Rope access and rescue teams keep asking us for a self-braking descender: the thing you hang from your harness or an anchor to lower yourself or a casualty down a rope. It has to stop when they let go, and also when someone panics and hauls on the control as hard as they can. It'll carry two people, 200 kg, day after day without anything bending for good, and it mustn't let go of the rope or the anchor below 12 kN. With one 100 kg person on it, coming down should take no more than 150 N from one gloved hand.

It runs on EN 1891 type A rope, 10 to 11 mm, and must go on anywhere along the rope without any loose piece to drop. It hangs on an EN 362 connector with a 10 to 13 mm bar, and they want to clip a second one at the other end for rigging. It mustn't be able to come open while it's hanging on its connector. Keep it under 700 g, 220 mm long when stowed and 50 mm thick, because it lives on a harness. It'll get wet and gritty and be rinsed under a tap. I'd like 100,000 pulls out of it before an overhaul.

We expect to sell 4,000 a year, and I need the build cost near 80 dollars. We're a small metalworking shop: we can pay for tooling on the main pieces, but not for special tools just to make little ones, and final assembly is a couple of people at a bench.

## Design

**What the rope asks for**

Two people are 200 kg. I size for 250 kg, 2.45 kN on the rope, so that kit and a rough start don't use up the margin. The 12 kN pull is a separate case, in which pieces may bend but must not let go.

The brake has to pinch harder as the load grows. A spring clamp can't do that: for 200 kg it would need some 2.5 kN of spring, and the hand would fight all of it even with a light person on the rope. So the rope works the brake itself. It passes a bollard, wraps a grooved cam and leaves between the cam's nose and a fixed block. The groove's centre lies 12 mm off the cam's axle, so the pull turns the cam towards the block.

At a friction of 0.2, some 200° of bend over bollard and groove halves the pull (e^(0.2 × 3.5) = 2.0). The pinch must hold the other 1.2 kN from two sides, which takes 1,225 / (2 × 0.2) = 3.1 kN. I estimate that the cam gives 5.6 kN, with 6.7 kN on its axle. The groove has a waist radius of 15.5 mm and 6 mm corners for the 11 mm rope. The cam travels 55°, which I need to get that rope in; the ends of a slot in the body stop it before it touches the block.

**Letting down, and the frightened hand**

Opening the cam under 250 kg takes about 34 N m, so 13.6 N m for 100 kg. A handle straight on the cam, gripped at 100 mm, would need 136 N before friction, which is close to the 150 N limit. It would also hold the brake open for anyone who froze on it.

I put the handle on its own pivot, 24.5 mm from the axle. A round lobe on it pushes the flat end of a pawl that rides on the cam. Where a loaded rope starts to run, the push acts about 14.5 mm from the axle and 9.4 mm from the pivot: 13,600 / 14.5 × 9.4 = 8.8 N m, or 88 N at the grip, and about 95 N with friction. That is also where the ratio is lowest.

At about 90° of handle the push has moved round the pawl's nose and passes its pin. The pawl folds and the rope shuts the cam. Behind its crest the lobe falls away, so a drier pawl still folds, only later. A stop pin ends the travel at 110°. Back at rest, a small spring unfolds the pawl.

**Getting the rope in**

A lift-off side plate could be dropped, so the cover swings on a shouldered rivet. A sprung button inside the hollow axle locks it. The button's 4 mm stroke takes its top 0.5 mm below the cover's inner face. A ramp on the cover presses the button down on closing. At the far end a hook slides 1.7 mm under a 45° lip on the body's post, which draws the cover down and stops the rope from prying the plates apart. The hanging connector goes through closed holes in both plates. With weight on it, it sits at the outer end of the body's longer hole and stops the cover within a few degrees, even if the button is pressed.

**Metal where the rope runs, light alloy elsewhere**

An all-steel body would be nearly three times as heavy as aluminium, and 700 g rules it out. Body, cover and handle are 7075-T6. Milling the body from solid would start from a billet of about 0.8 kg and cut most of it away. At 4,000 a year and 80 dollars, forging dies are the better spend. The forgings have at least 3° of draft and stock on the faces that fit. They are heat treated before milling, then anodised.

Cam and block are investment castings in 420 stainless, hardened to 42 HRC, because groove, hollows and ribs come out of the wax die. The bollard is cast 316 and shields the aluminium post. Drive cam and pawl are milled from 420 bar and hardened to 55 HRC. A 5 mm lobe radius over 5.8 mm of contact at 2.35 kN gives 0.418 × √(404 × 210,000 / 5) ≈ 1,700 MPa, and the pawl's 3.5 mm nose sees about 2,600 MPa at the trip. Soft steel would not stand that.

The axle's tail sits 12 mm deep, in an 8 mm floor and a 4 mm boss. With the load 4.5 mm above the boss, bending is 6,700 × 4.5 / 325 = 93 MPa. Its end is flared to hold it, and the lip's bore stretches from 12 to 14.4 mm, 20%. Tempered 420 would split there, so it is cold-drawn 304; annealed bar would be too soft for the overload. A phosphor bronze bush runs between boss and axle head with 0.07 mm of end play, so that its two ends take the tilt when the pawl pushes the cam.

Rivets, button and pivot are turned from bar, since heading tools would be special tools for little pieces. Stop pin, screws and washers are bought. The drive lies in a drum behind the body, open at one side so that grit rinses out.

**At the bench**

The handle pivot is pressed into the body, then bollard and block are riveted on. Bush and spring go into the cam, the cam goes down, and the axle is put through and flared. Button spring and button follow from the front, their washer and screw from behind, deep in the axle, with a long 2 mm key. Next comes the cover with its rivet. Behind go the stop pin, the greased pawl, and the handle with its spring and drive cam already in it. One washer and screw hold the handle. Steel is set into the aluminium with jointing compound.

**Against the brief**

- Rope put on anywhere, nothing loose: met, as the cover stays on its rivet. Rope of 10 to 11 mm: not shown for 11 mm. I estimate that the open cam leaves 11.4 mm at its tightest place, which is little to spare for 11 mm rope, so the gap is to be worked out with its tolerances, the block's corner nearest the open cam's groove cut back if it falls short, and a stiff or swollen rope tried.
- Connectors: met. The hanging hole is 20 mm in the cover and about 18 mm wide in the body; the second is 18 mm. Both pass a 13 mm bar.
- No opening on the connector: missed. Weight on the connector stops the cover within a few degrees, but the hook, 115 mm from the hinge, moves 2 mm per degree and can leave its lip. A slack connector can slide along the body's hole, and then only the button keeps the cover shut. The cover needs a second catch with a movement of its own, which adds a piece; where it sits and how it moves are to be worked out.
- 200 kg without lasting bend: not shown throughout. At 250 kg the axle bends at 93 MPa, and its seat carries 2.45 kN of rope pull against the 7 kN estimated below. The body round the hanging hole, the post and the hook are still to be calculated, for repeated loading too. To be confirmed on rope.
- 12 kN: missed as drawn, at the axle's seat. Beside the hinge hole the body keeps about 50 mm²; even if that arm took everything, the mean is 240 MPa, but bending and the notch at the rivet's hole come on top and need their own sum. The cam's path is the doubt: I estimate that the axle's seat in the aluminium starts to crush at about 7 kN on the rope. At 12 kN the load is 1.7 times that. The seat may crush there but not let go, and with only 2.5 mm of wall round its top 4 mm I wouldn't count on that, so it must be deeper; how much is to be worked out, and it costs weight and thickness. Samples must be pulled to failure.
- 150 N: met by calculation, at about 95 N. To be tested.
- Stops when let go: missed once the drive is dry. Greased, it stops; with lobe, pivot and pawl pin all dry, the handle can hang near 102° until it is pulled on to its stop.
- Stops when hauled: missed once the drive is dry. Greased, it trips at about 90°. At a friction of 0.3 it trips near 100°, and above about 0.5 not at all. As drawn, greasing is a condition of use, and rinsing undoes it. The lobe needs a roller, the pivot a dry-running bush, and the pawl a dry-running lining where it bears on its pin, whose rib leaves no way round for a bush. They are to be sized, and tried without grease, wet and with grit in them; they add pieces, cost and depth to the drum.
- 100,000 pulls: missed if every pull goes to the stop, where the handle spring sees about 1,460 MPa. Normal descents stop short of that; their life is to be tested, and the spring should be changed early. To last, it needs more coils, to be worked out; the deeper drum uses some of the 6.5 mm of thickness left.
- Mass: met as drawn, about 600 g of 700 g. Length: met, about 197 mm of 220 mm. Thickness: met as drawn, 43.5 mm of 50 mm. The changes still to come must share the 100 g and 6.5 mm left; whether they fit is to be worked out.
- Water and grit: missed as drawn, since rinsing takes away the grease that the drive needs to stop. The stainless wearing pieces and the open drum serve this; to be tested.
- 80 dollars: not costed. Forged and cast blanks, plain turned pieces and bought fasteners serve it; the changes below work against it, and are to be costed with the rest before any die is ordered.
- Small shop: met on tooling, with dies only for the six forged and cast pieces. Bench: 4,000 a year is some 16 a working day; whether two people keep up is to be timed on a first batch.

**Still to change**

Not yet in the model that follows:

- The drive that runs dry, the second catch and the deeper axle seat: these hold up release.
- The longer handle spring: due before the handle's die is cut.

design.py (build123d, millimetres) builds the pieces and their assembly, and ends with product, the parts list, where each made piece names the folder of its shop programs. Its other words: bodies: what moves as one, the first standing still; joins: how the copies of a body hold; joints: a tree, each at 0 in the pose drawn; after: joints that move first; holds_by: the pair that keeps a setting, or hand, or load; stops: copies that meet at the end of a range; followers: pushed along until they touch; springs: their two ends; order: each copy with the way it comes from, and how far; show: about six seconds of the product at work; stands: false if it is held, hung or bolted down; carries: the load of its use; yearly: how many are made in a year; spec: the ratings, loads, sizes and flows of such a product.

FILE: design.py
from math import cos, degrees, radians, sin, sqrt, tan

from build123d import *


def polar(radius, angle, about=(0, 0)):
    return about[0] + radius * cos(radians(angle)), about[1] + radius * sin(radians(angle))


# Plans are measured from the cam's axle; a corner is (x, y, radius). Levels:
BACK, POST_BACK, FLOOR, EYE_BACK, RIM, PAD, WALL, CAP, TOP = 13, 16, 21, 24, 26, 30, 33, 36, 38
STOCK, DRAFT, CAST_STOCK = 1, 3, 0.4  # of the forgings, and of the castings
GAP, END_PLAY, PLAY, HEAD_ROOM, TIGHT, MOUTH = 0.3, 0.1, 0.06, 0.5, 0.07, 0.8

# Both plates
HINGE, POST, SWING, SWING_ON, EDGE_R = (-56, -27.5), (38, 39.5), 98.5, 162.5, 2
SPINE = [(-14, -35.3, 18), (-42.8, -57, 13), (-69.5, -28, 18), (-55.5, -2.5, 80), (-24.5, 34, 70), (8, 48.5, 150),
         (43, 57.5, 12), (60, 41.5, 12), (49, 12, 120), (27.5, -23.5, 60)]
BECKET_D = 18  # second eye, for an EN 362 connector
LIP_R, POST_R, DOVETAIL = 13, 11, 45  # the post's lip draws the cover's hook down as it shuts
LIP_UNDER = WALL + (LIP_R - POST_R) * tan(radians(DOVETAIL))

# Body
BODY_PLAN = SPINE + [(1.5, -45, 7)]
BODY_AXIS = 45
# The back is thickest under the cam, and runs flat behind the second eye
BODY_BACK = [(-100, EYE_BACK, 0), (-56, EYE_BACK, 8), (-39, 15, 20), (-27, BACK - STOCK, 20), (18, BACK - STOCK, 20),
             (32, POST_BACK, 20), (100, POST_BACK, 0)]
BODY_FRONT = [(100, WALL + STOCK, 0), (40, WALL + STOCK, 3), (36, RIM, 5), (-14, RIM, 12),
              (-24, PAD + STOCK, 8), (-100, PAD + STOCK, 0)]
MAIN_EYE = [(-49.5, -10, 4.5), (-39.5, -10, 5), (-28, -36.5, 5), (-42, -43.5, 9), (-49.5, -36.5, 8)]  # for an EN 362 connector
CHAMBER = [(80, 37.5, 4), (24.5, 37.5, 2), (24.5, 50.5, 6), (8, 45.5, 100), (-24, 31, 65), (-52, -4, 20), (-52, -17, 5),
           (-22, -18, 4), (-4, -31, 4), (-4, -60, 4), (80, -60, 4)]
CHAMBER_DRAFT = 8
EYE_RAMP_AT, EYE_RAMP, EYE_RAMP_SLOPE = (-33, -26, 26.5), (18, 26), 27
STEP = [(-3.5, -55, 0), (-3.5, -32, 3), (-21, -22, 0)]  # backs the brake block
RECESS = STEP[:2] + [(-24.5, -20, 3.5), (-24.5, -13, 6), (-30, -5, 18), (-30, 30, 25), (38, 35.5, 0), (38, 39, 0),
                     (70, 39, 0), (35, -40, 0)]
CORNER_R, ROOT_R, PAD_FACE_D, WALL_FACE_D, SPOT_D = 3.5, 1.5, 112, 70, 10.2
BOSS_D, BOSS_TOP = 20, 25  # lengthens the axle's seat

# Cover, drawn shut
COVER_PLAN = SPINE + [(6.5, -42, 11)]
COVER_PAD, COVER_END, COVER_IN, COVER_OUT = PAD + END_PLAY / 2, 39, TOP + 0.5, 43.5
COVER_FRONT = [(140, COVER_OUT, 0), (19, COVER_OUT, 10), (6.5, COVER_END, 10), (-30, COVER_END, 0)]
COVER_BACK = [(2, 22, 0), (6, 34, 3), (18, COVER_IN - STOCK, 10), (150, COVER_IN - STOCK, 0), (150, 22, 0)]
RING, RING_D, COVER_EYE, BUTTON_HOLE, PAD_R, CEILING_FROM = (-40.5, -32.5), 20, 19, 12.3, 30, 17
DISH = [(-15, -14, 14.5), (50, -21, 10), (50, 21, 10), (-15, 14, 14.5)]
DISH_DEPTH, DISH_WAY, DISH_SLOPE, DISH_FLANK = 2.4, 235, 4.5, 60
LEAD_IN_AT, LEAD_IN, LEAD_IN_WAY, LEAD_IN_SLOPE = (5.5, -39, 41.7), (30, 16), 80, 20
# The hook begins where the post's lip is a ramp to it
HOOK, HOOK_SPAN, HOOK_FACE_D = WALL + GAP, (55, 95, 135), 50
HOOK_GROOVE_D, HOOK_GROOVE = 2 * (LIP_R + GAP), LIP_UNDER + GAP - END_PLAY

# Cam
CAM_BASE, CAM_TRAVEL = FLOOR + GAP, 55
BOBBIN, BOBBIN_R, WAIST_R, WRAP = (4.3, 11.3), 19.7, 15.5, (17, 184)
CAM_PLAN = [(-14.5, 5.5, 0), (-10.2, -6, 30), (-9.4, -22.6, 3), (-5, -22.6, 3), (-2.8, -21.6, 1.5), (8, -29, 12),
            (23, -22.8, 7), (32, -7.5, 6), (23, 11, 0)]
HORN = [(26, -17.7, 0), (36, -0.7, 1), (34, 3.8, 2), (24, 7, 4), (23.9, 12, 0), (18, 0, 0)]
FLANGE_AT, FLANGE_R, ROPE = (0, 3), 24, 29.5
GROOVE = [(0, 24.8, 6), (9, 22.8, 20), (25, 22.8, 0), (25, 36.3, 0), (0, 36.3, 6)]  # for EN 1891 rope of 10 to 11 mm
GROOVE_WALL = [(-1.8, 26, 4), (4, 20, 0), (25, 20, 0), (25, 39, 0), (4, 39, 0), (-1.8, 33.8, 3)]
LOBE_POCKET = [(-7.3, 0, 0), (-6.8, -20.3, 1.5), (-2.2, -19.8, 0), (8.2, -26.7, 10), (22.5, -20.5, 5), (25.2, -12.6, 0),
               (21, -1, 25), (22.7, 10.1, 0)]
RIBS = [((0.5, 9), 113), ((5, 8), 61), ((8, 4.2), 22), ((8, -3.8), -27), ((-1.2, -8), -95)]  # root and direction
RIB, HUB_R, WEB, CAST_R = 1.5, 11.2, (28, 31), 0.9
FLUTES, FLUTE_R, FLUTE_LENGTH = [(11.7, -28.4), (16.5, -26.5)], 2, 14.5
SPRING_ROOM_D, SPRING_ROOM_TOP, SPRING_BAY = 25, 24.2, (45, 75, 105)
# A lug reaches through the body's slot, and ends in a pin with a rib, which carry and stop the pawl
LUG_R, LUG_ANGLE, LUG_SPAN, LUG_D, LUG_END, LUG_ROOT_R = 24.5, -28, 16, 9, 13.5, 1
PIN_RIB, PIN_RIB_W, PIN_RIB_ANGLE = 9, 4, 68

# Axle, bush and button
AXLE_HEAD, BUTTON_D, BUTTON_TOP, STROKE = 19, 12, 42, 4
AXLE_D, AXLE_TAIL, HEAD_T, BUSH_D, BUSH_FLANGE, BUTTON_UNDER = 16, 15, 2, 18, 1, 35
BUSH_END_PLAY, BUSH_CHAMFER = 0.07, 0.15  # the bush's two ends take the cam's tilt under the pawl's push
AXLE_LIP_D, AXLE_LIP_END = 12, 15.5  # only a thin lip is flared, so that the seat isn't stretched
STEM_D, STEM_END, SPRING_BORE, SPRING_SEAT, SCREW_BORE = 5, 21, 8.5, 25.5, 7.5
BUTTON_SPRING_D, BUTTON_WIRE = 8, 0.8

# Brake block
BLOCK_PLAN = [(-24.8, -18.8, 0.8), (-21, -17.6, 3), (-12, -22.5, 30), (0, -29.6, 22), (9.7, -31.3, 2.5), (9.7, -35.5, 2),
              (0.5, -42, 3), (-3.4, -42, 1.2), (-15.5, -35.6, 9), (-24, -39.5, 1), (-26.3, -38, 0.8), (-23.4, -29, 30)]
BLOCK_SEAT = [(-30, -15, 0), (-22.5, -18.5, 3), (-10, -28, 0), (-10, -45, 0), (-30, -45, 0)]
BLOCK_CHANNEL = [(-15.5, -23.8, 0.8), (-1.5, -33.5, 5), (-4.2, -47, 1.5), (-17, -47, 1.5), (-16.8, -36.8, 1), (-11.5, -30, 4)]
BLOCK_TOP, CHANNEL_FLOOR, BLOCK_PIN = 37, 33, (-17.5, -30)
LOWER_CHEEK = [(4, -31.5, 0), (11.5, -32, 2), (13.5, -34, 1.5), (1, -41, 0)]
EXIT_SIDE = [(1, 24.3, 2.5), (14, 22.8, 0), (14, 36.6, 0), (1, 35, 2.5)]
EXIT_PLAN = [(-2, -44, 0), (15, -44, 0), (15, -27, 0), (-2, -27, 0), (7, -31.5, 3.5), (2.5, -40.3, 6)]
TOE_PEG, PEG_D, TOE_PEG_END = (1, -36), 5, 16  # keeps the block from tipping over the step

# Bollard, from the middle of its post
CAP_PLAN = [(-11, -3, 0), (-7, -11, 10), (-4, -16.6, 5), (8, -16.6, 8), (11.8, -2, 0)]
FOOT_PLAN = [(-5.5, -7, 0), (-1.5, -27.5, 3), (4.8, -27.5, 3), (12.5, -7, 0)]
SHIELD = [(POST_R - CAST_STOCK, FLOOR, 2 * ROOT_R), (30, FLOOR, 0), (30, 23.5, 0), (LIP_R, 23.5, 6.5), (LIP_R, 33.5, 4),
          (15.5, CAP, 0), (POST_R - CAST_STOCK, CAP, 0)]
SHIELD_WAIST, FOOT_BLEND = 31, 12
FOOT_TOP, FOOT_PIN = SHIELD[2][1], (2, -22.5)
BOLLARD_PIN = (POST[0] + FOOT_PIN[0], POST[1] + FOOT_PIN[1])

# Rivets: each tail is spread into a countersink SINK deep
SINK, RIVET_PLAY = 1.2, 0.15
COVER_RIVET = dict(d=6.5, head=9.5, tail=EYE_BACK, under=37.7, top=39.5, shoulder=8)
BLOCK_RIVET = dict(d=5, head=7, tail=15, under=34.5, top=BLOCK_TOP)
BOLLARD_RIVET = dict(d=3, head=4.5, tail=POST_BACK, under=22.7, top=23.8)

# Handle; its neck and most of its drum lie behind the body
HANDLE_PLAN = [(113, 49.5, 6), (106.5, 67.5, 9), (53.5, 62.5, 12), (47.5, 29, 16), (-21, 2, 20), (-21, -22, 15), (-27, -33.5, 4),
               (-21.5, -38, 4), (-13, -33.5, 10), (11.5, -39.5, 22), (29.5, -22, 15), (32, -11, 8), (39, -1.5, 4), (38, 4.5, 6),
               (60, 40.5, 10), (85.5, 50, 8), (92.5, 45.5, 8)]
DRUM_TOP, ARM_TOP, HANDLE_EDGES = BACK - GAP, 11.5, (2.8, 1.5)
HANDLE_SIDE = [(-40, 0, 0), (60, 0, 100), (120, 5, 0), (120, ARM_TOP, 0), (46, ARM_TOP, 10), (38, DRUM_TOP + STOCK, 10),
               (-40, DRUM_TOP + STOCK, 0)]
GRIP, GRIP_FLOOR, GRIP_EDGE = [(59.5, 59.5, 4), (86, 62.5, 5), (84, 32.5, 3), (61.5, 32.5, 3)], 7.5, 1
LANYARD, LANYARD_D = (97, 56.5), 9.5

# Drive. The handle turns clockwise, away from the second eye. Its drive cam pushes the flat of a pawl that
# rides on the cam. At 37 degrees of cam (a pinch of 8 mm) the push has run onto the pawl's nose and passes its pin:
# the pawl folds and the rope shuts the cam. It unfolds when the handle is back. Greased; the drum is open, and drains.
PIVOT, FREE_TRAVEL, HANDLE_TRAVEL = polar(24.5, -78), 14, 110
PIVOT_D, PIVOT_END, SCREW_ROOM, TIGHT_PIN = 7, 3.1, 9.5, 0.03
DRUM_FLOOR, COIL_GROOVE, COIL_FLOOR, LEG_SLOT = 7, (7.4, 10.1), 1.2, 2.6
DRUM = [(-40, 45, 0), (-40, -45, 0), (11, -45, 0), (11, -37, 0), (27.7, -21, 13), (29.8, -10, 10), (41, 14, 8), (25, 45, 0)]
# The drive cam, from the pivot
THROW, LOBE_ANGLE, LOBE_R, SPIGOT_D, SPIGOT_END, PEG_ROOT_R = 9.5, 155, 5, 10, 4.5, 0.5
LOBE_BACK = 195  # the way the lobe's back faces: it falls away behind the crest, so that a drier pawl folds too, up to a friction of about 0.5
EAR = [(0, 0, 0), (-3, -11, 0), (7.5, -11.1, 0), (24.4, 5.2, 3.7), (11.2, 5.2, 2), (11.2, 0, 2)]
EAR_PEG, STOP_R, STOP_ANGLE, STOP_D, STOP_LENGTH = (15.2, 1.5), 12.5, 199, 6, 12
# The pawl, from its pin
PAWL_PLAN = [(-19.5, -5, 3.5), (2, -5, 0), (9.5, 10, 4), (6, 13.5, 4), (-14, 13.5, 4), (-19.5, 4, 3)]
PAWL_ANGLE, PAWL_FOLD, PAWL_BOSS_D, PAWL_PLAY = 5, 40, 12.6, 0.1
PAWL_BASE, PAWL_TOP = DRUM_FLOOR + END_PLAY, BACK - END_PLAY
PAWL_SPRING_D, PAWL_WIRE, PAWL_SPRING_AT, PAWL_SPRING_LENGTH, SEAT_SLOT = 4.5, 0.5, (-11.7, 8.3, 10.5), 12, 2.2
PAWL_POCKET_FLOOR, STOP_END = PAWL_SPRING_AT[2] - PAWL_SPRING_D / 2 - END_PLAY, DRUM_FLOOR + GAP + STOP_LENGTH
STOP, PAWL = polar(STOP_R, STOP_ANGLE, PIVOT), polar(LUG_R, LUG_ANGLE)
PEG_SEAT = (PIVOT[0] + EAR_PEG[0], PIVOT[1] + EAR_PEG[1])

# Torsion springs, right-handed, from level z and direction start; legs and tangs are (lower, upper). Each is wound up
# in cam or handle first, where its free leg leans on a wall and stands over a countersunk hole of the body
CAM_SPRING = dict(wire=0.8, r=11.6, turns=1.75, pitch=1, legs=(10.5, 4), tangs=(4.5, 4), z=21.9, start=130)
HANDLE_SPRING = dict(wire=1.1, r=9, turns=3.75, pitch=1.16, legs=(9, 2.5), tangs=(0, 11), z=1.95, start=80)
TANG_HOLE, BLIND_TANG_HOLE, TANG_MOUTH = 2, 1.5, 4

CUT, KEEP = Mode.SUBTRACT, Mode.INTERSECT


def level(z):
    return Plane.XY.offset(z)


def upright(angle, at=(0, 0)):
    """The upright plane through a point of the plan, its x along the angle."""
    return Plane(at, x_dir=polar(1, angle), z_dir=polar(1, angle - 90))


def rounded(corners):
    """A polygon with a radius at each corner."""
    area = sum(a[0] * b[1] - b[0] * a[1] for a, b in zip(corners, corners[1:] + corners[:1]))
    with BuildSketch() as shape:
        Polygon(*[c[:2] for c in (corners if area > 0 else corners[::-1])], align=None)
        for x, y, radius in corners:
            if radius:
                fillet(shape.vertices().sort_by_distance((x, y, 0))[0], radius)
    return shape.sketch


def disc(at, d):
    return Pos(*at) * Face(Wire.make_circle(d / 2))


def prism(plan, z0, z1, taper=0):
    """A plan drawn at level z0, carried to z1 and narrowing on the way."""
    with BuildPart() as block:
        extrude(Pos(Z=z0) * plan, z1 - z0, dir=(0, 0, 1))
        if taper:
            draft(block.faces() - block.faces().filter_by(Plane.XY), level(z0), taper if z1 > z0 else -taper)
    return block.part


def bore(at, d, z0=0, z1=50):
    """A round cut in the piece being built, right through unless levels are given."""
    add(prism(disc(at, d), z0, z1), mode=CUT)


def brims(part):
    """The edges where drafted walls end."""
    walls = [e for f in part.faces() if abs(f.normal_at().Z) < 0.1 for e in f.edges()]
    return ShapeList(e for e in part.edges() if walls.count(e) == 1 and abs((e % 0.5).Z) < 0.98)


def corners_of(part):
    """The sharp upright edges."""
    normals = {}
    for face in part.faces():
        for edge in face.edges().filter_by(Axis.Z):
            normals.setdefault(edge, []).append(face.normal_at(edge.center()))
    return [edge for edge, (a, b) in normals.items() if a.dot(b) < 0.99]


def turned(profile):
    """A round piece from its (diameter, level) corners."""
    with BuildPart() as piece:
        with BuildSketch(Plane.XZ):
            Polygon(*[(d / 2, z) for d, z in profile], align=None)
        revolve()
    return piece.part


def spring_path(wire, r, turns, pitch, legs, tangs, z, start):
    """A coil with a straight leg at each end, and upright tangs."""
    with BuildLine() as path:
        coil = Helix(pitch, pitch * turns, r, center=(0, 0, z))
        for end, way, leg, tang in zip((0, 1), (-1, 1), legs, tangs):
            knee = coil @ end + (coil % end) * way * leg
            if tang:
                FilletPolyline(coil @ end, knee, knee + (0, 0, way * tang), radius=1.5 * wire)
            else:
                Line(coil @ end, knee)
    return path.wire().rotate(Axis.Z, start)


def tips(spring, at=(0, 0)):
    """The lower and the upper end of a torsion spring."""
    ends = spring_path(**spring).vertices().sort_by(Axis.Z)
    return [(v.X + at[0], v.Y + at[1], v.Z) for v in (ends[0], ends[-1])]


def torsion_spring(spring):
    path = spring_path(**spring)
    with BuildPart() as piece:
        with BuildSketch(Plane(path @ 0, z_dir=path % 0)):
            Circle(spring["wire"] / 2)
        sweep(path=path)
    return piece.part


def body_forging():
    with BuildPart() as chamber:
        add(prism(rounded(CHAMBER), WALL + 2, FLOOR + STOCK, CHAMBER_DRAFT))
        fillet(chamber.edges().group_by(Axis.Z)[0], EDGE_R)
    with BuildPart() as body:
        add(prism(rounded(BODY_PLAN), BACK - 2, WALL + 2, DRAFT))
        add(prism(rounded(MAIN_EYE), WALL, BACK - 3, DRAFT), mode=CUT)
        with BuildSketch(upright(BODY_AXIS)):
            add(rounded(BODY_BACK + BODY_FRONT))
        extrude(amount=80, both=True, mode=KEEP)
        fillet(brims(body.part), EDGE_R)
        add(chamber.part, mode=CUT)
        with BuildSketch(Location(EYE_RAMP_AT, (-EYE_RAMP_SLOPE, 0, 0))):
            RectangleRounded(*EYE_RAMP, EDGE_R)
        ramp = extrude(amount=10, taper=-DRAFT, mode=Mode.PRIVATE)
        add(ramp.split(level(FLOOR + STOCK)), mode=CUT)
        add(prism(disc(POST, 2 * LIP_R + 3 * STOCK), FLOOR, CAP + STOCK, DRAFT))
        add(prism(disc((0, 0), BOSS_D + 3 * STOCK), FLOOR, BOSS_TOP + STOCK, CHAMBER_DRAFT))
    return body.part


def recess_plan():
    """The milled floor round the axle, under cam, block and bollard."""
    with BuildSketch() as plan:
        add(rounded(RECESS))
        add(disc(POST, 2 * POST_R), mode=CUT)
        fillet(plan.vertices().sort_by_distance((*POST, 0))[:2], CORNER_R)
    return plan.sketch


def arc_slot(about, radius, start, travel, pin, play=GAP):
    """A slot whose ends stop a pin after that travel."""
    spare = degrees(play / radius)
    with BuildSketch() as slot:
        with BuildLine(mode=Mode.PRIVATE):
            arc = CenterArc(about, radius, start + spare, travel - 2 * spare)
        SlotArc(arc, pin + 2 * play)
    return slot.sketch


def lug_plan(travel=0, play=0):
    return arc_slot((0, 0), LUG_R, LUG_ANGLE, LUG_SPAN + travel, LUG_D, play)


def countersink(at, z, d, mouth, way=1, depth=30):
    """A hole from level z in the piece being built; way -1 from behind."""
    add(Plane((*at, z), z_dir=(0, 0, way)) * turned([(0, -depth), (d, -depth), (d, (d - mouth) / 2), (mouth, 0), (0, 0)]), mode=CUT)


SET_BEHIND = [((0, 0), AXLE_TAIL, BACK)] + [(at, r["d"], r["tail"]) for at, r in (
    (HINGE, COVER_RIVET), (BLOCK_PIN, BLOCK_RIVET), (BOLLARD_PIN, BOLLARD_RIVET))]
CAM_TANG, HANDLE_TANG = tips(CAM_SPRING)[0], tips(HANDLE_SPRING, PIVOT)[1]


def make_body():
    with BuildPart() as recess:
        add(prism(recess_plan(), FLOOR, TOP))
        fillet(recess.edges().group_by(Axis.Z)[0], ROOT_R)
        bore((0, 0), BOSS_D, 0, BOSS_TOP)
    with BuildPart() as body:
        add(body_forging())
        split(bisect_by=level(BACK))
        add(recess.part, mode=CUT)
        bore(HINGE, PAD_FACE_D, PAD)  # faces for the cover and the block
        add(Pos(*POST) * turned([(2 * POST_R, WALL), (WALL_FACE_D, WALL), (WALL_FACE_D, TOP), (2 * LIP_R, TOP),
                                 (2 * LIP_R, LIP_UNDER)]), mode=CUT)  # the post's lip
        split(bisect_by=level(CAP - GAP), keep=Keep.BOTTOM)
        add(prism(lug_plan(CAM_TRAVEL, GAP), BACK, FLOOR), mode=CUT)
        chamfer(body.edges(Select.LAST).group_by(Axis.Z)[-1], MOUTH)  # clears the lug's root
        for at, d, z in SET_BEHIND:
            bore(at, SPOT_D, 0, z)
            countersink(at, z, d, d + 2 * SINK, -1)
        countersink(PIVOT, FLOOR, PIVOT_D, PIVOT_D + 2 * SINK)
        countersink(POST, POST_BACK, BECKET_D, BECKET_D + 2 * MOUTH, -1)
        countersink(CAM_TANG[:2], FLOOR, TANG_HOLE, TANG_MOUTH)
        countersink(HANDLE_TANG[:2], BACK, BLIND_TANG_HOLE, TANG_MOUTH, -1, HANDLE_TANG[2] + END_PLAY - BACK)
        bore(STOP, STOP_D, 0, STOP_END)
        bore(TOE_PEG, PEG_D + END_PLAY, 0, FLOOR)
    return body.part


def hook_plan():
    return rounded([(*POST, 3)] + [(*polar(32, angle, POST), 3) for angle in HOOK_SPAN])


def cover_hollow():
    """The forged room under the cover, between its hinge pad and its hook."""
    with BuildPart() as hollow:
        with BuildSketch(upright(90 - SWING, HINGE)):
            add(rounded(COVER_BACK))
        extrude(amount=130, both=True)
        add(prism(disc(HINGE, 2 * PAD_R + 3 * STOCK), COVER_IN, FLOOR, DRAFT), mode=CUT)
        with BuildSketch(mode=Mode.PRIVATE) as lug:
            offset(hook_plan(), 1.5 * STOCK)
        add(prism(lug.sketch, COVER_IN, HOOK - STOCK, DRAFT), mode=CUT)
        with BuildSketch(Pos(LEAD_IN_AT) * Rot(Z=LEAD_IN_WAY) * Rot(Y=LEAD_IN_SLOPE)):
            RectangleRounded(*LEAD_IN, EDGE_R)
        extrude(amount=-12, taper=-25)  # ramp that presses the button down on closing
    return hollow.part

def cover_forging():
    base = COVER_PAD - STOCK
    with BuildPart() as dish:
        add(prism(rounded(DISH), 4, 0, DISH_FLANK))
        fillet(dish.edges().group_by(Axis.Z)[0], EDGE_R)
    with BuildPart() as cover:
        add(prism(rounded(COVER_PLAN), base, COVER_OUT + 1, DRAFT))
        add(prism(disc(RING, RING_D + 1.5), COVER_OUT + 1, base - 1, DRAFT), mode=CUT)  # for an EN 362 connector
        with BuildSketch(upright(90 - SWING, HINGE)):
            add(rounded(COVER_FRONT + [(-30, 0, 0), (140, 0, 0)]))
        extrude(amount=100, both=True, mode=KEEP)
        fillet(brims(cover.part).filter_by_position(Axis.Z, WALL, 50), EDGE_R)
        add(cover_hollow(), mode=CUT)
        add(Pos(Z=COVER_OUT - DISH_DEPTH) * Rot(Z=DISH_WAY) * Rot(Y=-DISH_SLOPE) * dish.part, mode=CUT)
    return cover.part


def ceiling_plan():
    """The milled inside of the cover."""
    with BuildSketch() as plan:
        with Locations(Pos(*HINGE) * Rot(Z=90 - SWING) * Pos(CEILING_FROM, -40)):
            Rectangle(110, 140, align=Align.MIN)
        add(disc(HINGE, 2 * PAD_R), mode=CUT)
        fillet(plan.vertices().sort_by_distance((*HINGE, 0))[:3].sort_by(Axis.Y)[-1], CORNER_R)
        add(hook_plan() - disc(POST, 2 * (POST_R + GAP)), mode=CUT)
    return plan.sketch

def make_cover():
    with BuildPart() as cover:
        add(cover_forging())
        split(bisect_by=level(COVER_PAD))
        add(prism(ceiling_plan(), PAD, COVER_IN), mode=CUT)
        bore(POST, HOOK_FACE_D, PAD, HOOK)
        bore(POST, HOOK_GROOVE_D, HOOK_GROOVE, COVER_IN)  # room for the bollard's cap
        add(prism(disc(POST, HOOK_GROOVE_D), HOOK_GROOVE, WALL, 90 - DOVETAIL), mode=CUT)
        bore((0, 0), BUTTON_HOLE)
        with Locations((*POST, COVER_OUT)):
            CounterSinkHole(COVER_EYE / 2, COVER_EYE / 2 + MOUTH, counter_sink_angle=90)
        bore(HINGE, COVER_RIVET["shoulder"])
        bore(HINGE, COVER_RIVET["head"] + HEAD_ROOM, COVER_RIVET["under"] - END_PLAY / 2)
    return cover.part


def along_rope(section):
    """A section carried along the rope's way: straight in, round the bobbin, straight out."""
    faces = [upright(angle, polar(WAIST_R, angle, BOBBIN)) * rounded(section) for angle in WRAP]
    with BuildPart() as way:
        revolve(faces[0].faces(), Axis((*BOBBIN, 0), (0, 0, 1)), WRAP[1] - WRAP[0])
        extrude(faces[0], 40)
        extrude(faces[1], -40)
    return way.part


def spring_room_plan():
    """Room for the coil, and a bay for its lower leg, which leans on the bay's side until the cam is fitted."""
    r, start = SPRING_ROOM_D / 2, CAM_SPRING["start"]
    bay = [(*polar(r * sqrt(2), start - angle), 3) for angle in SPRING_BAY]
    return disc((0, 0), 2 * r) + rounded([(*polar(r, start), 0), *bay, (*polar(r, start - SPRING_BAY[-1] - SPRING_BAY[0]), 0)])


PAWL_PLACE = Pos(*PAWL) * Rot(Z=PAWL_ANGLE)


def pin_plan(fold=0, play=0):
    """The lug's pin and rib, or the pawl's window round them."""
    spare = degrees(play / PIN_RIB)
    with BuildSketch() as plan:
        Circle(LUG_D / 2 + play)
        for angle in {PIN_RIB_ANGLE + spare, PIN_RIB_ANGLE + fold - spare}:
            SlotCenterPoint(polar(PIN_RIB / 2, angle), polar(PIN_RIB, angle), PIN_RIB_W + 2 * play)
        if fold:
            add(arc_slot((0, 0), PIN_RIB, PIN_RIB_ANGLE, fold, PIN_RIB_W, play))
            Polygon((0, 0), polar(PIN_RIB, PIN_RIB_ANGLE), polar(PIN_RIB, PIN_RIB_ANGLE + fold), align=None)
        fillet(plan.vertices().sort_by_distance((*polar(LUG_D / 2, PIN_RIB_ANGLE + fold / 2), 0))[:2], ROOT_R)
    return plan.sketch


def cam_casting():
    with BuildSketch() as cells:
        add(disc(BOBBIN, 2 * (BOBBIN_R - RIB)))
        split(bisect_by=Plane.XZ.offset(-4), keep=Keep.BOTTOM)
        add(rounded(LOBE_POCKET))
        Circle(HUB_R, mode=CUT)
        with Locations([Location(root, angle) for root, angle in RIBS]):
            Rectangle(25, RIB, align=(Align.MIN, Align.CENTER), mode=CUT)
    lower = cells.sketch - disc((0, 0), SPRING_ROOM_D + 2 * RIB) - offset(lug_plan(), LUG_ROOT_R + GAP)
    with BuildPart() as pockets:
        add(prism(cells.sketch, WEB[1], TOP))
        add(prism(lower, CAM_BASE, WEB[0]))
        fillet(corners_of(pockets.part), CAST_R)
        fillet(pockets.edges().filter_by_position(Axis.Z, WEB[0] - GAP, WEB[1] + GAP), CAST_R - 0.1)
        add(along_rope(GROOVE_WALL), mode=CUT)
    with BuildPart() as flute:
        with BuildSketch(Plane.XZ):
            SlotOverall(FLUTE_LENGTH, 2 * FLUTE_R, rotation=90)
            split(bisect_by=Plane.YZ)
        revolve()
    with BuildPart() as cam:
        add(prism(rounded(CAM_PLAN) + disc(BOBBIN, 2 * BOBBIN_R), CAM_BASE, TOP))
        add(prism(disc(FLANGE_AT, 2 * FLANGE_R), CAM_BASE, ROPE))
        add(prism(rounded(HORN), ROPE, TOP))
        add(prism(offset(lug_plan(), LUG_ROOT_R, mode=Mode.PRIVATE), PAWL_BASE - STOCK, CAM_BASE))
        add(along_rope(GROOVE), mode=CUT)
        add(pockets.part, mode=CUT)
        with Locations([(*at, (CAM_BASE + TOP) / 2) for at in FLUTES]):
            add(flute.part, mode=CUT)
        bore((0, 0), BUSH_D - 1)
        add(prism(spring_room_plan(), CAM_BASE, SPRING_ROOM_TOP - CAST_STOCK), mode=CUT)
    return cam.part


def make_cam():
    with BuildPart() as cam:
        add(cam_casting())
        split(bisect_by=level(CAM_BASE))
        add(prism(lug_plan(), LUG_END, CAM_BASE))
        fillet(cam.edges(Select.LAST).group_by(Axis.Z)[-1], LUG_ROOT_R)
        add(prism(PAWL_PLACE * pin_plan(), PAWL_BASE, LUG_END))
        bore((0, 0), BUSH_D)
        bore((0, 0), BOSS_D + 2 * GAP, 0, BOSS_TOP + BUSH_FLANGE)
        add(prism(spring_room_plan(), CAM_BASE, SPRING_ROOM_TOP), mode=CUT)
        bore((0, 0), AXLE_HEAD + HEAD_ROOM, TOP - HEAD_T - 2 * END_PLAY)
        bore(tips(CAM_SPRING)[1][:2], TANG_HOLE, 0, WEB[0])
    return cam.part


def step_plan(play):
    with BuildSketch() as plan:
        offset(rounded(STEP + [(-40, -11.1, 0), (-40, -55, 0)]), play)
    return plan.sketch


def block_casting():
    with BuildPart() as rope_exit:  # the tail leaves between two cheeks
        with BuildSketch(Plane.XZ):
            add(rounded(EXIT_SIDE))
        extrude(amount=50)
        add(prism(rounded(EXIT_PLAN), FLOOR, TOP), mode=KEEP)
    with BuildPart() as block:
        add(prism(rounded(BLOCK_PLAN), FLOOR + GAP, TOP))
        fillet(block.edges().group_by(Axis.Z)[-1], 0.4)
        add(prism(rounded(LOWER_CHEEK), FLOOR + GAP, ROPE))
        with BuildSketch(level(PAD - CAST_STOCK)):
            add(step_plan(-CAST_STOCK))
            with Locations(STEP[-1][:2]):
                Rectangle(15, 20, align=(Align.MAX, Align.CENTER))
        extrude(amount=-10, mode=CUT)
        add(prism(step_plan(ROOT_R), FLOOR, FLOOR + 2 * ROOT_R, 35), mode=CUT)  # clears the step's root
        add(prism(rounded(BLOCK_SEAT), BLOCK_TOP, TOP), mode=CUT)
        add(prism(rounded(BLOCK_CHANNEL), TOP + 0.1, CHANNEL_FLOOR, DRAFT), mode=CUT)
        add(rope_exit.part, mode=CUT)
        add(prism(disc(TOE_PEG, PEG_D + 2.5 * STOCK), TOE_PEG_END, FLOOR + GAP))
    return block.part


def riveted(casting, seat, at, rivet):
    """A casting with its seat milled, so that the body takes the rope's thrust, and drilled for its rivet."""
    with BuildPart() as piece:
        add(casting)
        add(seat, mode=CUT)
        bore(at, rivet["d"] + RIVET_PLAY)
        bore(at, rivet["head"] + GAP, rivet["under"], rivet["top"] + 2)
    return piece.part


def make_brake_block():
    peg_stock = prism(disc(TOE_PEG, 2 * PEG_D) - disc(TOE_PEG, PEG_D), TOE_PEG_END, FLOOR + GAP)
    return riveted(block_casting() - peg_stock, prism(step_plan(PLAY / 2), FLOOR, PAD), BLOCK_PIN, BLOCK_RIVET)


def bollard_casting():
    """The shield is round all along the rope's way; foot and cap grow out of it."""
    with BuildSketch() as foot:
        Circle(LIP_R)
        add(rounded(FOOT_PLAN))
        fillet(foot.vertices().sort_by_distance((*polar(LIP_R, 250), 0))[0], FOOT_BLEND)
    cap = disc((0, 0), 2 * LIP_R) + rounded(CAP_PLAN)
    with BuildPart() as bollard:
        with BuildSketch(Plane.XZ):
            add(rounded(SHIELD))
        revolve()
        add(prism(foot.sketch, BACK, SHIELD_WAIST) + prism(cap, SHIELD_WAIST, TOP), mode=KEEP)
        split(bisect_by=Plane.XZ.offset(-FOOT_PLAN[0][1]))
        add(prism(cap - disc((0, 0), BECKET_D), CAP, TOP))
        fillet(bollard.edges().group_by(Axis.Z)[-1], 0.4)
    return bollard.part


def make_bollard():
    return riveted(bollard_casting(), prism(disc((0, 0), 2 * POST_R + PLAY), FLOOR, CAP), FOOT_PIN, BOLLARD_RIVET)


def handle_forging():
    with BuildPart() as grip:
        add(prism(rounded(GRIP), BACK, GRIP_FLOOR, CHAMBER_DRAFT))
        fillet(grip.edges().group_by(Axis.Z)[0], HANDLE_EDGES[1])
    with BuildPart() as handle:
        add(prism(rounded(HANDLE_PLAN), BACK + STOCK, -1, DRAFT))
        with BuildSketch(Plane.XZ):
            add(rounded(HANDLE_SIDE))
        extrude(amount=80, both=True, mode=KEEP)
        for radius, levels in zip(HANDLE_EDGES, ((-1, GRIP_FLOOR), (GRIP_FLOOR, FLOOR))):
            fillet([e for e in brims(handle.part) if levels[0] < e.center().Z < levels[1]], radius)
        add(grip.part, mode=CUT)
        fillet(handle.edges(Select.NEW), GRIP_EDGE)
    return handle.part


def coil_plan():
    """The return spring's groove, with a slot for its lower leg."""
    with BuildSketch() as plan:
        add(disc(PIVOT, 2 * COIL_GROOVE[1]) - disc(PIVOT, 2 * COIL_GROOVE[0]))
        leg, r = HANDLE_SPRING["legs"][0], HANDLE_SPRING["r"] + (HANDLE_SPRING["wire"] + PLAY - LEG_SLOT) / 2
        with Locations(Location(polar(r, HANDLE_SPRING["start"], PIVOT), HANDLE_SPRING["start"] - 90)):
            with Locations((0.75 * leg, 0)):
                SlotCenterToCenter(0.75 * leg, LEG_SLOT)
    return plan.sketch


def drum_plan():
    """Room for drive cam, stop pin and pawl, wherever cam and handle stand."""
    return rounded(DRUM) + offset(arc_slot(PIVOT, STOP_R, STOP_ANGLE, HANDLE_TRAVEL, STOP_D), GAP)


def make_handle():
    with BuildPart() as handle:
        add(handle_forging())
        split(bisect_by=level(DRUM_TOP), keep=Keep.BOTTOM)
        add(prism(drum_plan(), DRUM_FLOOR, BACK), mode=CUT)
        add(prism(coil_plan(), COIL_FLOOR, BACK), mode=CUT)
        for at, d, end in ((PIVOT, SPIGOT_D, SPIGOT_END), (PEG_SEAT, PEG_D, SPIGOT_END - GAP)):
            countersink(at, DRUM_FLOOR, d, d + 2 * PEG_ROOT_R, depth=DRUM_FLOOR - end)
        bore(PIVOT, PIVOT_D + END_PLAY)
        bore(PIVOT, SCREW_ROOM, 0, PIVOT_END + END_PLAY)
        countersink(LANYARD, ARM_TOP, LANYARD_D, LANYARD_D + 2 * MOUTH)
    return handle.part


def drive_cam_plan():
    """A lobe and an ear; the notch between them ends the handle's travel on the stop pin."""
    lobe = polar(THROW, LOBE_ANGLE)
    back = polar(LOBE_R, LOBE_BACK, lobe)
    with BuildSketch() as plan:
        Polygon((0, 0), lobe, back, polar(STOP_R, LOBE_BACK + 90, back), (0, -STOP_R), align=None)
        Circle(SPIGOT_D / 2 + PEG_ROOT_R)
        add([disc(lobe, 2 * LOBE_R), rounded(EAR)])
        fillet([v for v in plan.vertices() if Vector(v).length < SPIGOT_D / 2 + 2 * PEG_ROOT_R], EDGE_R)
        add(arc_slot((0, 0), STOP_R, STOP_ANGLE, HANDLE_TRAVEL, STOP_D), mode=CUT)
        for angle in (STOP_ANGLE, STOP_ANGLE + HANDLE_TRAVEL):
            fillet(plan.vertices().sort_by_distance((*polar(STOP_R + STOP_D, angle), 0))[0], 0.5)
    return plan.sketch


def make_drive_cam():
    with BuildPart() as cam:
        add(prism(drive_cam_plan(), DRUM_FLOOR, PAWL_TOP))
        for at, d in (((0, 0), SPIGOT_D), (EAR_PEG, PEG_D)):
            add(prism(disc(at, d - PLAY), SPIGOT_END, DRUM_FLOOR))
            fillet(cam.edges(Select.LAST).group_by(Axis.Z)[-1], PEG_ROOT_R)
        bore((0, 0), PIVOT_D)
    return cam.part


def pawl_plan():
    with BuildSketch() as plan:
        add(rounded(PAWL_PLAN))
        Circle(PAWL_BOSS_D / 2)
        fillet([v for v in plan.vertices() if abs(Vector(v).length - PAWL_BOSS_D / 2) < GAP], CORNER_R)
    return plan.sketch


def pawl_pocket_plan():
    """Room for the spring; the slot across gives it a flat seat."""
    with BuildSketch() as plan:
        with Locations(PAWL_SPRING_AT[:2]):
            Rectangle(PAWL_SPRING_LENGTH, PAWL_SPRING_D + GAP, align=(Align.MIN, Align.CENTER))
            RectangleRounded(SEAT_SLOT, PAWL_SPRING_D + SEAT_SLOT, SEAT_SLOT / 2 - 0.05, align=(Align.MIN, Align.CENTER))
    return plan.sketch


def make_pawl():
    with BuildPart() as pawl:
        add(prism(pawl_plan() - pin_plan(PAWL_FOLD, PAWL_PLAY), PAWL_BASE, PAWL_TOP))
        add(prism(pawl_pocket_plan(), PAWL_POCKET_FLOOR, PAWL_TOP), mode=CUT)
    return pawl.part


# Turned profiles, outside, from the end that is cut first: (diameter, level)
AXLE = [(AXLE_TAIL - 0.04, BACK + SINK), (AXLE_TAIL - 0.04, BOSS_TOP), (AXLE_D - PLAY - TIGHT, BOSS_TOP),
        (AXLE_D - PLAY - TIGHT, TOP - HEAD_T), (AXLE_HEAD, TOP - HEAD_T), (AXLE_HEAD, TOP - 0.3), (AXLE_HEAD - 0.6, TOP)]
BUTTON = [(STEM_D - 0.2, STEM_END), (STEM_D - 0.2, BUTTON_UNDER), (BUTTON_D - 0.1, BUTTON_UNDER),
          (BUTTON_D - 0.1, BUTTON_TOP - 0.6), (BUTTON_D - 1.3, BUTTON_TOP)]
# The bush is pressed in up to its flange, which runs on the boss; its other end stands proud of the cam's ledge and
# runs under the axle's head; its bore closes by the press fit
BUSH_TOP = TOP - HEAD_T - BUSH_END_PLAY
BUSH = [(BUSH_D - 0.3, BUSH_TOP), (BUSH_D + TIGHT, TOP - HEAD_T - 1), (BUSH_D + TIGHT, BOSS_TOP + BUSH_FLANGE),
        (BOSS_D, BOSS_TOP + BUSH_FLANGE), (BOSS_D, BOSS_TOP)]
HANDLE_PIVOT = [(PIVOT_D - 0.6, PIVOT_END), (PIVOT_D - PLAY, PIVOT_END + 0.3), (PIVOT_D - PLAY, BACK),
                (PIVOT_D + TIGHT_PIN, BACK + GAP), (PIVOT_D + TIGHT_PIN, FLOOR - SINK), (PIVOT_D + 2 * SINK, FLOOR)]
BUTTON_THREAD, PIVOT_THREAD = (3, 6), (4, 6.5)  # metric coarse size and depth


def make_axle(end=BACK, flare=2 * SINK):
    with BuildPart() as axle:
        lip = [(0, AXLE_LIP_END), (AXLE_LIP_D, AXLE_LIP_END), (AXLE_LIP_D, BACK + SINK), (AXLE_LIP_D + flare, end)]
        add(turned([*lip, (AXLE[0][0] + flare, end), *AXLE, (0, TOP)]))
        bore((0, 0), BUTTON_D, BUTTON_UNDER - STROKE)
        bore((0, 0), SPRING_BORE, SPRING_SEAT)
        bore((0, 0), STEM_D)
        bore((0, 0), SCREW_BORE, 0, STEM_END)
    return axle.part


def tapped(profile, d, depth):
    end = profile[0][1]
    return turned([(0, end + depth), (d, end + depth), (d, end), *profile, (0, profile[-1][1])])


def make_button():
    return tapped(BUTTON, *BUTTON_THREAD)


def make_handle_pivot():
    return tapped(HANDLE_PIVOT, *PIVOT_THREAD)


def make_bush():
    return turned([(AXLE_D, BUSH_TOP - BUSH_CHAMFER), (AXLE_D + 2 * BUSH_CHAMFER, BUSH_TOP), *BUSH, (AXLE_D, BOSS_TOP)])

def rivet_profile(d, head, tail, under, top, shoulder=None):
    neck = [(d - 0.04, PAD), (shoulder - PLAY, PAD), (shoulder - PLAY, under)] if shoulder else [(d - 0.04, under)]
    return [(d - 0.04, tail + SINK), *neck, (head, under), (head, top - 0.4), (head - 0.8, top)]


def make_rivet(rivet):
    return turned([(0, rivet["tail"]), (rivet["d"] + 2 * SINK, rivet["tail"]), *rivet_profile(**rivet), (0, rivet["top"])])


def coil_spring(d, wire, length):
    return make_washer(d - 2 * wire, d, length)


def make_button_spring():
    return coil_spring(BUTTON_SPRING_D, BUTTON_WIRE, BUTTON_UNDER - SPRING_SEAT)


def make_pawl_spring():
    return coil_spring(PAWL_SPRING_D, PAWL_WIRE, PAWL_SPRING_LENGTH)


def make_stop_pin():
    """ISO 2338 dowel."""
    tip, lead = 0.8 * STOP_D, 0.1 * STOP_D
    return turned([(0, 0), (tip, 0), (STOP_D, lead), (STOP_D, STOP_LENGTH - lead), (tip, STOP_LENGTH), (0, STOP_LENGTH)])


def make_washer(hole, d, t):
    return turned([(hole, 0), (d, 0), (d, t), (hole, t)])


def make_screw(d, length, head, height, key):
    """ISO 7380 button head."""
    rim, crown = (head / 2, 0.15 * height), (0.65 * key, height)
    with BuildPart() as screw:
        with BuildSketch(Plane.XZ):
            with BuildLine():
                Polyline(crown, (0, height), (0, -length), (d / 2, -length), (d / 2, 0), (head / 2, 0), rim)
                RadiusArc(crown, rim, 0.6 * head)
            make_face()
        revolve()
        with BuildSketch(level(height)):
            RegularPolygon(key / 2, 6, major_radius=False)
        extrude(amount=-0.6 * height, mode=CUT)
    return screw.part


PAWL_SPRING_PLACE = PAWL_PLACE * Pos(PAWL_SPRING_AT) * Rot(Y=90)

if __name__ == "__main__":
    assembly = Compound(children=[
        Location() * make_body(),  # Body-1
        Pos(*HINGE) * Rot(Z=SWING) * Pos(-HINGE[0], -HINGE[1]) * make_cover(),  # Cover-1
        Pos(*HINGE) * make_rivet(COVER_RIVET),  # Cover rivet-1
        Location() * make_cam(),  # Cam-1
        Location() * make_bush(),  # Cam bush-1
        Location() * torsion_spring(CAM_SPRING),  # Cam spring-1
        Location() * make_axle(),  # Axle-1
        Location() * make_button(),  # Button-1
        Pos(Z=SPRING_SEAT) * make_button_spring(),  # Button spring-1
        Pos(Z=STEM_END - 0.5) * make_washer(3.2, 7, 0.5),  # Button washer-1
        Pos(Z=STEM_END - 0.5) * Rot(X=180) * make_screw(3, 5, 5.7, 1.65, 2),  # Button screw-1
        Location() * make_brake_block(),  # Brake block-1
        Pos(*BLOCK_PIN) * make_rivet(BLOCK_RIVET),  # Block rivet-1
        Pos(*POST) * make_bollard(),  # Bollard-1
        Pos(*BOLLARD_PIN) * make_rivet(BOLLARD_RIVET),  # Bollard rivet-1
        Location() * make_handle(),  # Handle-1
        Pos(*PIVOT) * make_handle_pivot(),  # Handle pivot-1
        Pos(*PIVOT) * torsion_spring(HANDLE_SPRING),  # Handle spring-1
        Pos(*PIVOT, PIVOT_END - 0.8) * make_washer(4.3, 9, 0.8),  # Handle washer-1
        Pos(*PIVOT, PIVOT_END - 0.8) * Rot(X=180) * make_screw(4, 6, 7.6, 2.2, 2.5),  # Handle screw-1
        Pos(*PIVOT) * make_drive_cam(),  # Drive cam-1
        Pos(*STOP, STOP_END - STOP_LENGTH) * make_stop_pin(),  # Stop pin-1
        PAWL_PLACE * make_pawl(),  # Pawl-1
        PAWL_SPRING_PLACE * make_pawl_spring(),  # Pawl spring-1
    ])

UP, DOWN = [0, 0, 1], [0, 0, -1]
# What a rope that holds 250 kg puts on each piece: newtons, direction and place
ROPE_LOADS = [{"on": copy, "newtons": newtons, "way": [*polar(1, angle), 0], "at": [*at, ROPE]} for copy, newtons, angle, at in (
    ("Cam-1", 6700, 32, (-10.5, -6.5)), ("Brake block-1", 5600, 233, (-3.5, -27.5)), ("Bollard-1", 2300, 96, (39.5, 26)))]
RATED, RELEASE_TORQUE = 2450, 34000  # pull of the loaded strand, and what it takes to open the cam against it
BLACK, BRIGHT = "#20242e anodised aluminium", "stainless steel"


def made(name, material, finish=BRIGHT, **more):
    return {name: {"folder": name.lower().replace(" ", "_"), "material": material, "finish": finish, **more}}


def put(way, *copies):
    return [{"put": [copy], "from": way, "travel": 40} for copy in copies]


product = {
    "name": "Self-braking rope descender",
    "yearly": 4000,
    "pieces": {
        # The forgings are solution treated, quenched and aged to T6 before they are milled
        **made("Body", "aluminium 7075-T6", BLACK),
        **made("Cover", "aluminium 7075-T6", BLACK),
        **made("Handle", "aluminium 7075-T6", BLACK),
        **made("Cam", "stainless steel 420"),
        **made("Brake block", "stainless steel 420"),
        **made("Bollard", "stainless steel 316"),
        **made("Drive cam", "stainless steel 420"),
        **made("Pawl", "stainless steel 420"),
        # The axle is of cold-drawn 304 bar (ASTM A276 condition S), not annealed, and is flared orbitally
        **made("Axle", "stainless steel 304", set=True),
        # The pivot is of 420 bar that is sold tempered (1.4021 QT800, yield 600 MPa)
        **made("Handle pivot", "stainless steel 420"),
        **made("Cover rivet", "stainless steel 304", set=True),
        **made("Block rivet", "stainless steel 304", set=True),
        **made("Bollard rivet", "stainless steel 304", set=True),
        **made("Button", "stainless steel 303"),
        **made("Cam bush", "phosphor bronze", "bronze"),
        **made("Button spring", "stainless spring steel 301"),
        **made("Cam spring", "stainless spring steel 301"),
        **made("Handle spring", "stainless spring steel 301"),
        **made("Pawl spring", "stainless spring steel 301"),
        "Stop pin": {"bought": f"ISO2338 {STOP_D}x{STOP_LENGTH}", "finish": BRIGHT},
        "Button washer": {"bought": "ISO7089 M3", "finish": BRIGHT},
        "Button screw": {"bought": "ISO7380 M3x5", "finish": BRIGHT},
        "Handle washer": {"bought": "ISO7089 M4", "finish": BRIGHT},
        "Handle screw": {"bought": "ISO7380 M4x6", "finish": BRIGHT},
    },
    "bodies": {
        "frame": ["Body-1"],
        "cover": ["Cover-1"],
        "cam": ["Cam-1", "Cam bush-1"],
        "button": ["Button-1", "Button washer-1", "Button screw-1"],
        "handle": ["Handle-1", "Drive cam-1"],
        "pawl": ["Pawl-1", "Pawl spring-1"],
    },
    "joins": [  # all steel is set into the aluminium wet, with jointing compound
        ["Axle-1", "Body-1", "stake"], ["Cover rivet-1", "Body-1", "stake"],
        ["Block rivet-1", "Body-1", "stake"], ["Bollard rivet-1", "Body-1", "stake"],
        ["Handle pivot-1", "Body-1", "press"], ["Stop pin-1", "Body-1", "press"], ["Cam bush-1", "Cam-1", "press"],
        ["Drive cam-1", "Handle-1", "glue"],  # retaining compound; the peg carries the torque
        ["Button screw-1", "Button-1", "glue"], ["Handle screw-1", "Handle pivot-1", "glue"],  # thread lock
    ],
    "joints": [
        {"name": "button", "type": "slide", "on": "frame", "moves": "button", "at": [0, 0, TOP], "axis": DOWN,
         "range": [0, STROKE]},
        # The button holds the cover only when shut; open, it swings freely
        {"name": "cover", "type": "hinge", "on": "frame", "moves": "cover", "at": [*HINGE, WALL], "axis": UP,
         "range": [-SWING, SWING_ON], "after": {"button": STROKE}, "holds_by": ["Button-1", "Cover-1"]},
        {"name": "cam", "type": "hinge", "on": "frame", "moves": "cam", "at": [0, 0, PAD], "axis": UP,
         "range": [0, CAM_TRAVEL]},
        {"name": "handle", "type": "hinge", "on": "frame", "moves": "handle", "at": [*PIVOT, DRUM_FLOOR], "axis": DOWN,
         "range": [0, HANDLE_TRAVEL]},
        {"name": "pawl", "type": "hinge", "on": "cam", "moves": "pawl", "at": [*PAWL, PAWL_SPRING_AT[2]], "axis": DOWN,
         "range": [0, PAWL_FOLD], "after": {"handle": FREE_TRAVEL}},
    ],
    "stops": [
        {"joint": "button", "at": 0, "between": ["Button washer-1", "Axle-1"]},
        {"joint": "button", "at": STROKE, "between": ["Button-1", "Axle-1"]},
        {"joint": "cover", "at": -SWING, "between": ["Cover-1", "Body-1"]},
        {"joint": "cover", "at": SWING_ON, "between": ["Cover-1", "Brake block-1"]},
        *[{"joint": "cam", "at": end, "between": ["Cam-1", "Body-1"]} for end in (0, CAM_TRAVEL)],
        *[{"joint": "handle", "at": end, "between": ["Drive cam-1", "Stop pin-1"]} for end in (0, HANDLE_TRAVEL)],
        *[{"joint": "pawl", "at": end, "between": ["Pawl-1", "Cam-1"]} for end in (0, PAWL_FOLD)],
    ],
    "followers": [{"joint": "cam", "between": ["Pawl-1", "Drive cam-1"], "toward": -1}],
    "springs": [
        {"copy": "Button spring-1", "from": ["frame", [0, 0, SPRING_SEAT]], "to": ["button", [0, 0, BUTTON_UNDER]]},
        {"copy": "Cam spring-1", "from": ["frame", tips(CAM_SPRING)[0]], "to": ["cam", tips(CAM_SPRING)[1]]},
        {"copy": "Handle spring-1", "from": ["frame", tips(HANDLE_SPRING, PIVOT)[1]],
         "to": ["handle", tips(HANDLE_SPRING, PIVOT)[0]]},
        {"copy": "Pawl spring-1", "from": ["pawl", [*PAWL_SPRING_PLACE.position]],
         "to": ["cam", [*(PAWL_SPRING_PLACE * Pos(Z=PAWL_SPRING_LENGTH)).position]]},
    ],
    "order": [
        {"put": ["Body-1"]},
        *put(UP, "Handle pivot-1", "Bollard-1", "Bollard rivet-1", "Brake block-1", "Block rivet-1"),
        {"group": "cam", "steps": [{"put": ["Cam-1"]}, *put(DOWN, "Cam bush-1", "Cam spring-1")]},
        *put(UP, "@cam", "Axle-1", "Button spring-1", "Button-1"),
        *put(DOWN, "Button washer-1", "Button screw-1"),
        *put(UP, "Cover-1", "Cover rivet-1"),
        {"group": "pawl", "steps": [{"put": ["Pawl-1"]}, *put(UP, "Pawl spring-1")]},
        {"group": "handle", "steps": [{"put": ["Handle-1"]}, *put(UP, "Handle spring-1", "Drive cam-1")]},
        *put(DOWN, "Stop pin-1", "@pawl", "@handle", "Handle washer-1", "Handle screw-1"),
    ],
    "show": [
        {"move": {"handle": 70}, "seconds": 1.5},  # descent
        {"move": {"handle": 90}, "seconds": 0.5},  # pulled too far
        {"move": {"pawl": PAWL_FOLD}, "seconds": 0.2},
        {"move": {"handle": HANDLE_TRAVEL}, "seconds": 0.3},
        {"move": {"handle": FREE_TRAVEL}, "seconds": 0.9},
        {"move": {"handle": 0, "pawl": 0}, "seconds": 0.2},
        {"move": {"button": STROKE}, "seconds": 0.3},
        {"move": {"cover": -SWING}, "seconds": 1.2},
        {"move": {"button": 0}, "seconds": 0.3},
    ],
    "stands": False,
    "carries": [{"on": ["Cam-1"], "newtons": RATED, "way": [*polar(1, -22), 0]}],
    "spec": {"grams": 600,
             "work": [{"drive": "handle", "by": "hand", "out": "cam", "travel": 37, "newtons": RELEASE_TORQUE}],
             "loads": [*ROPE_LOADS, {"joint": "handle", "newtons": 250}]},
}
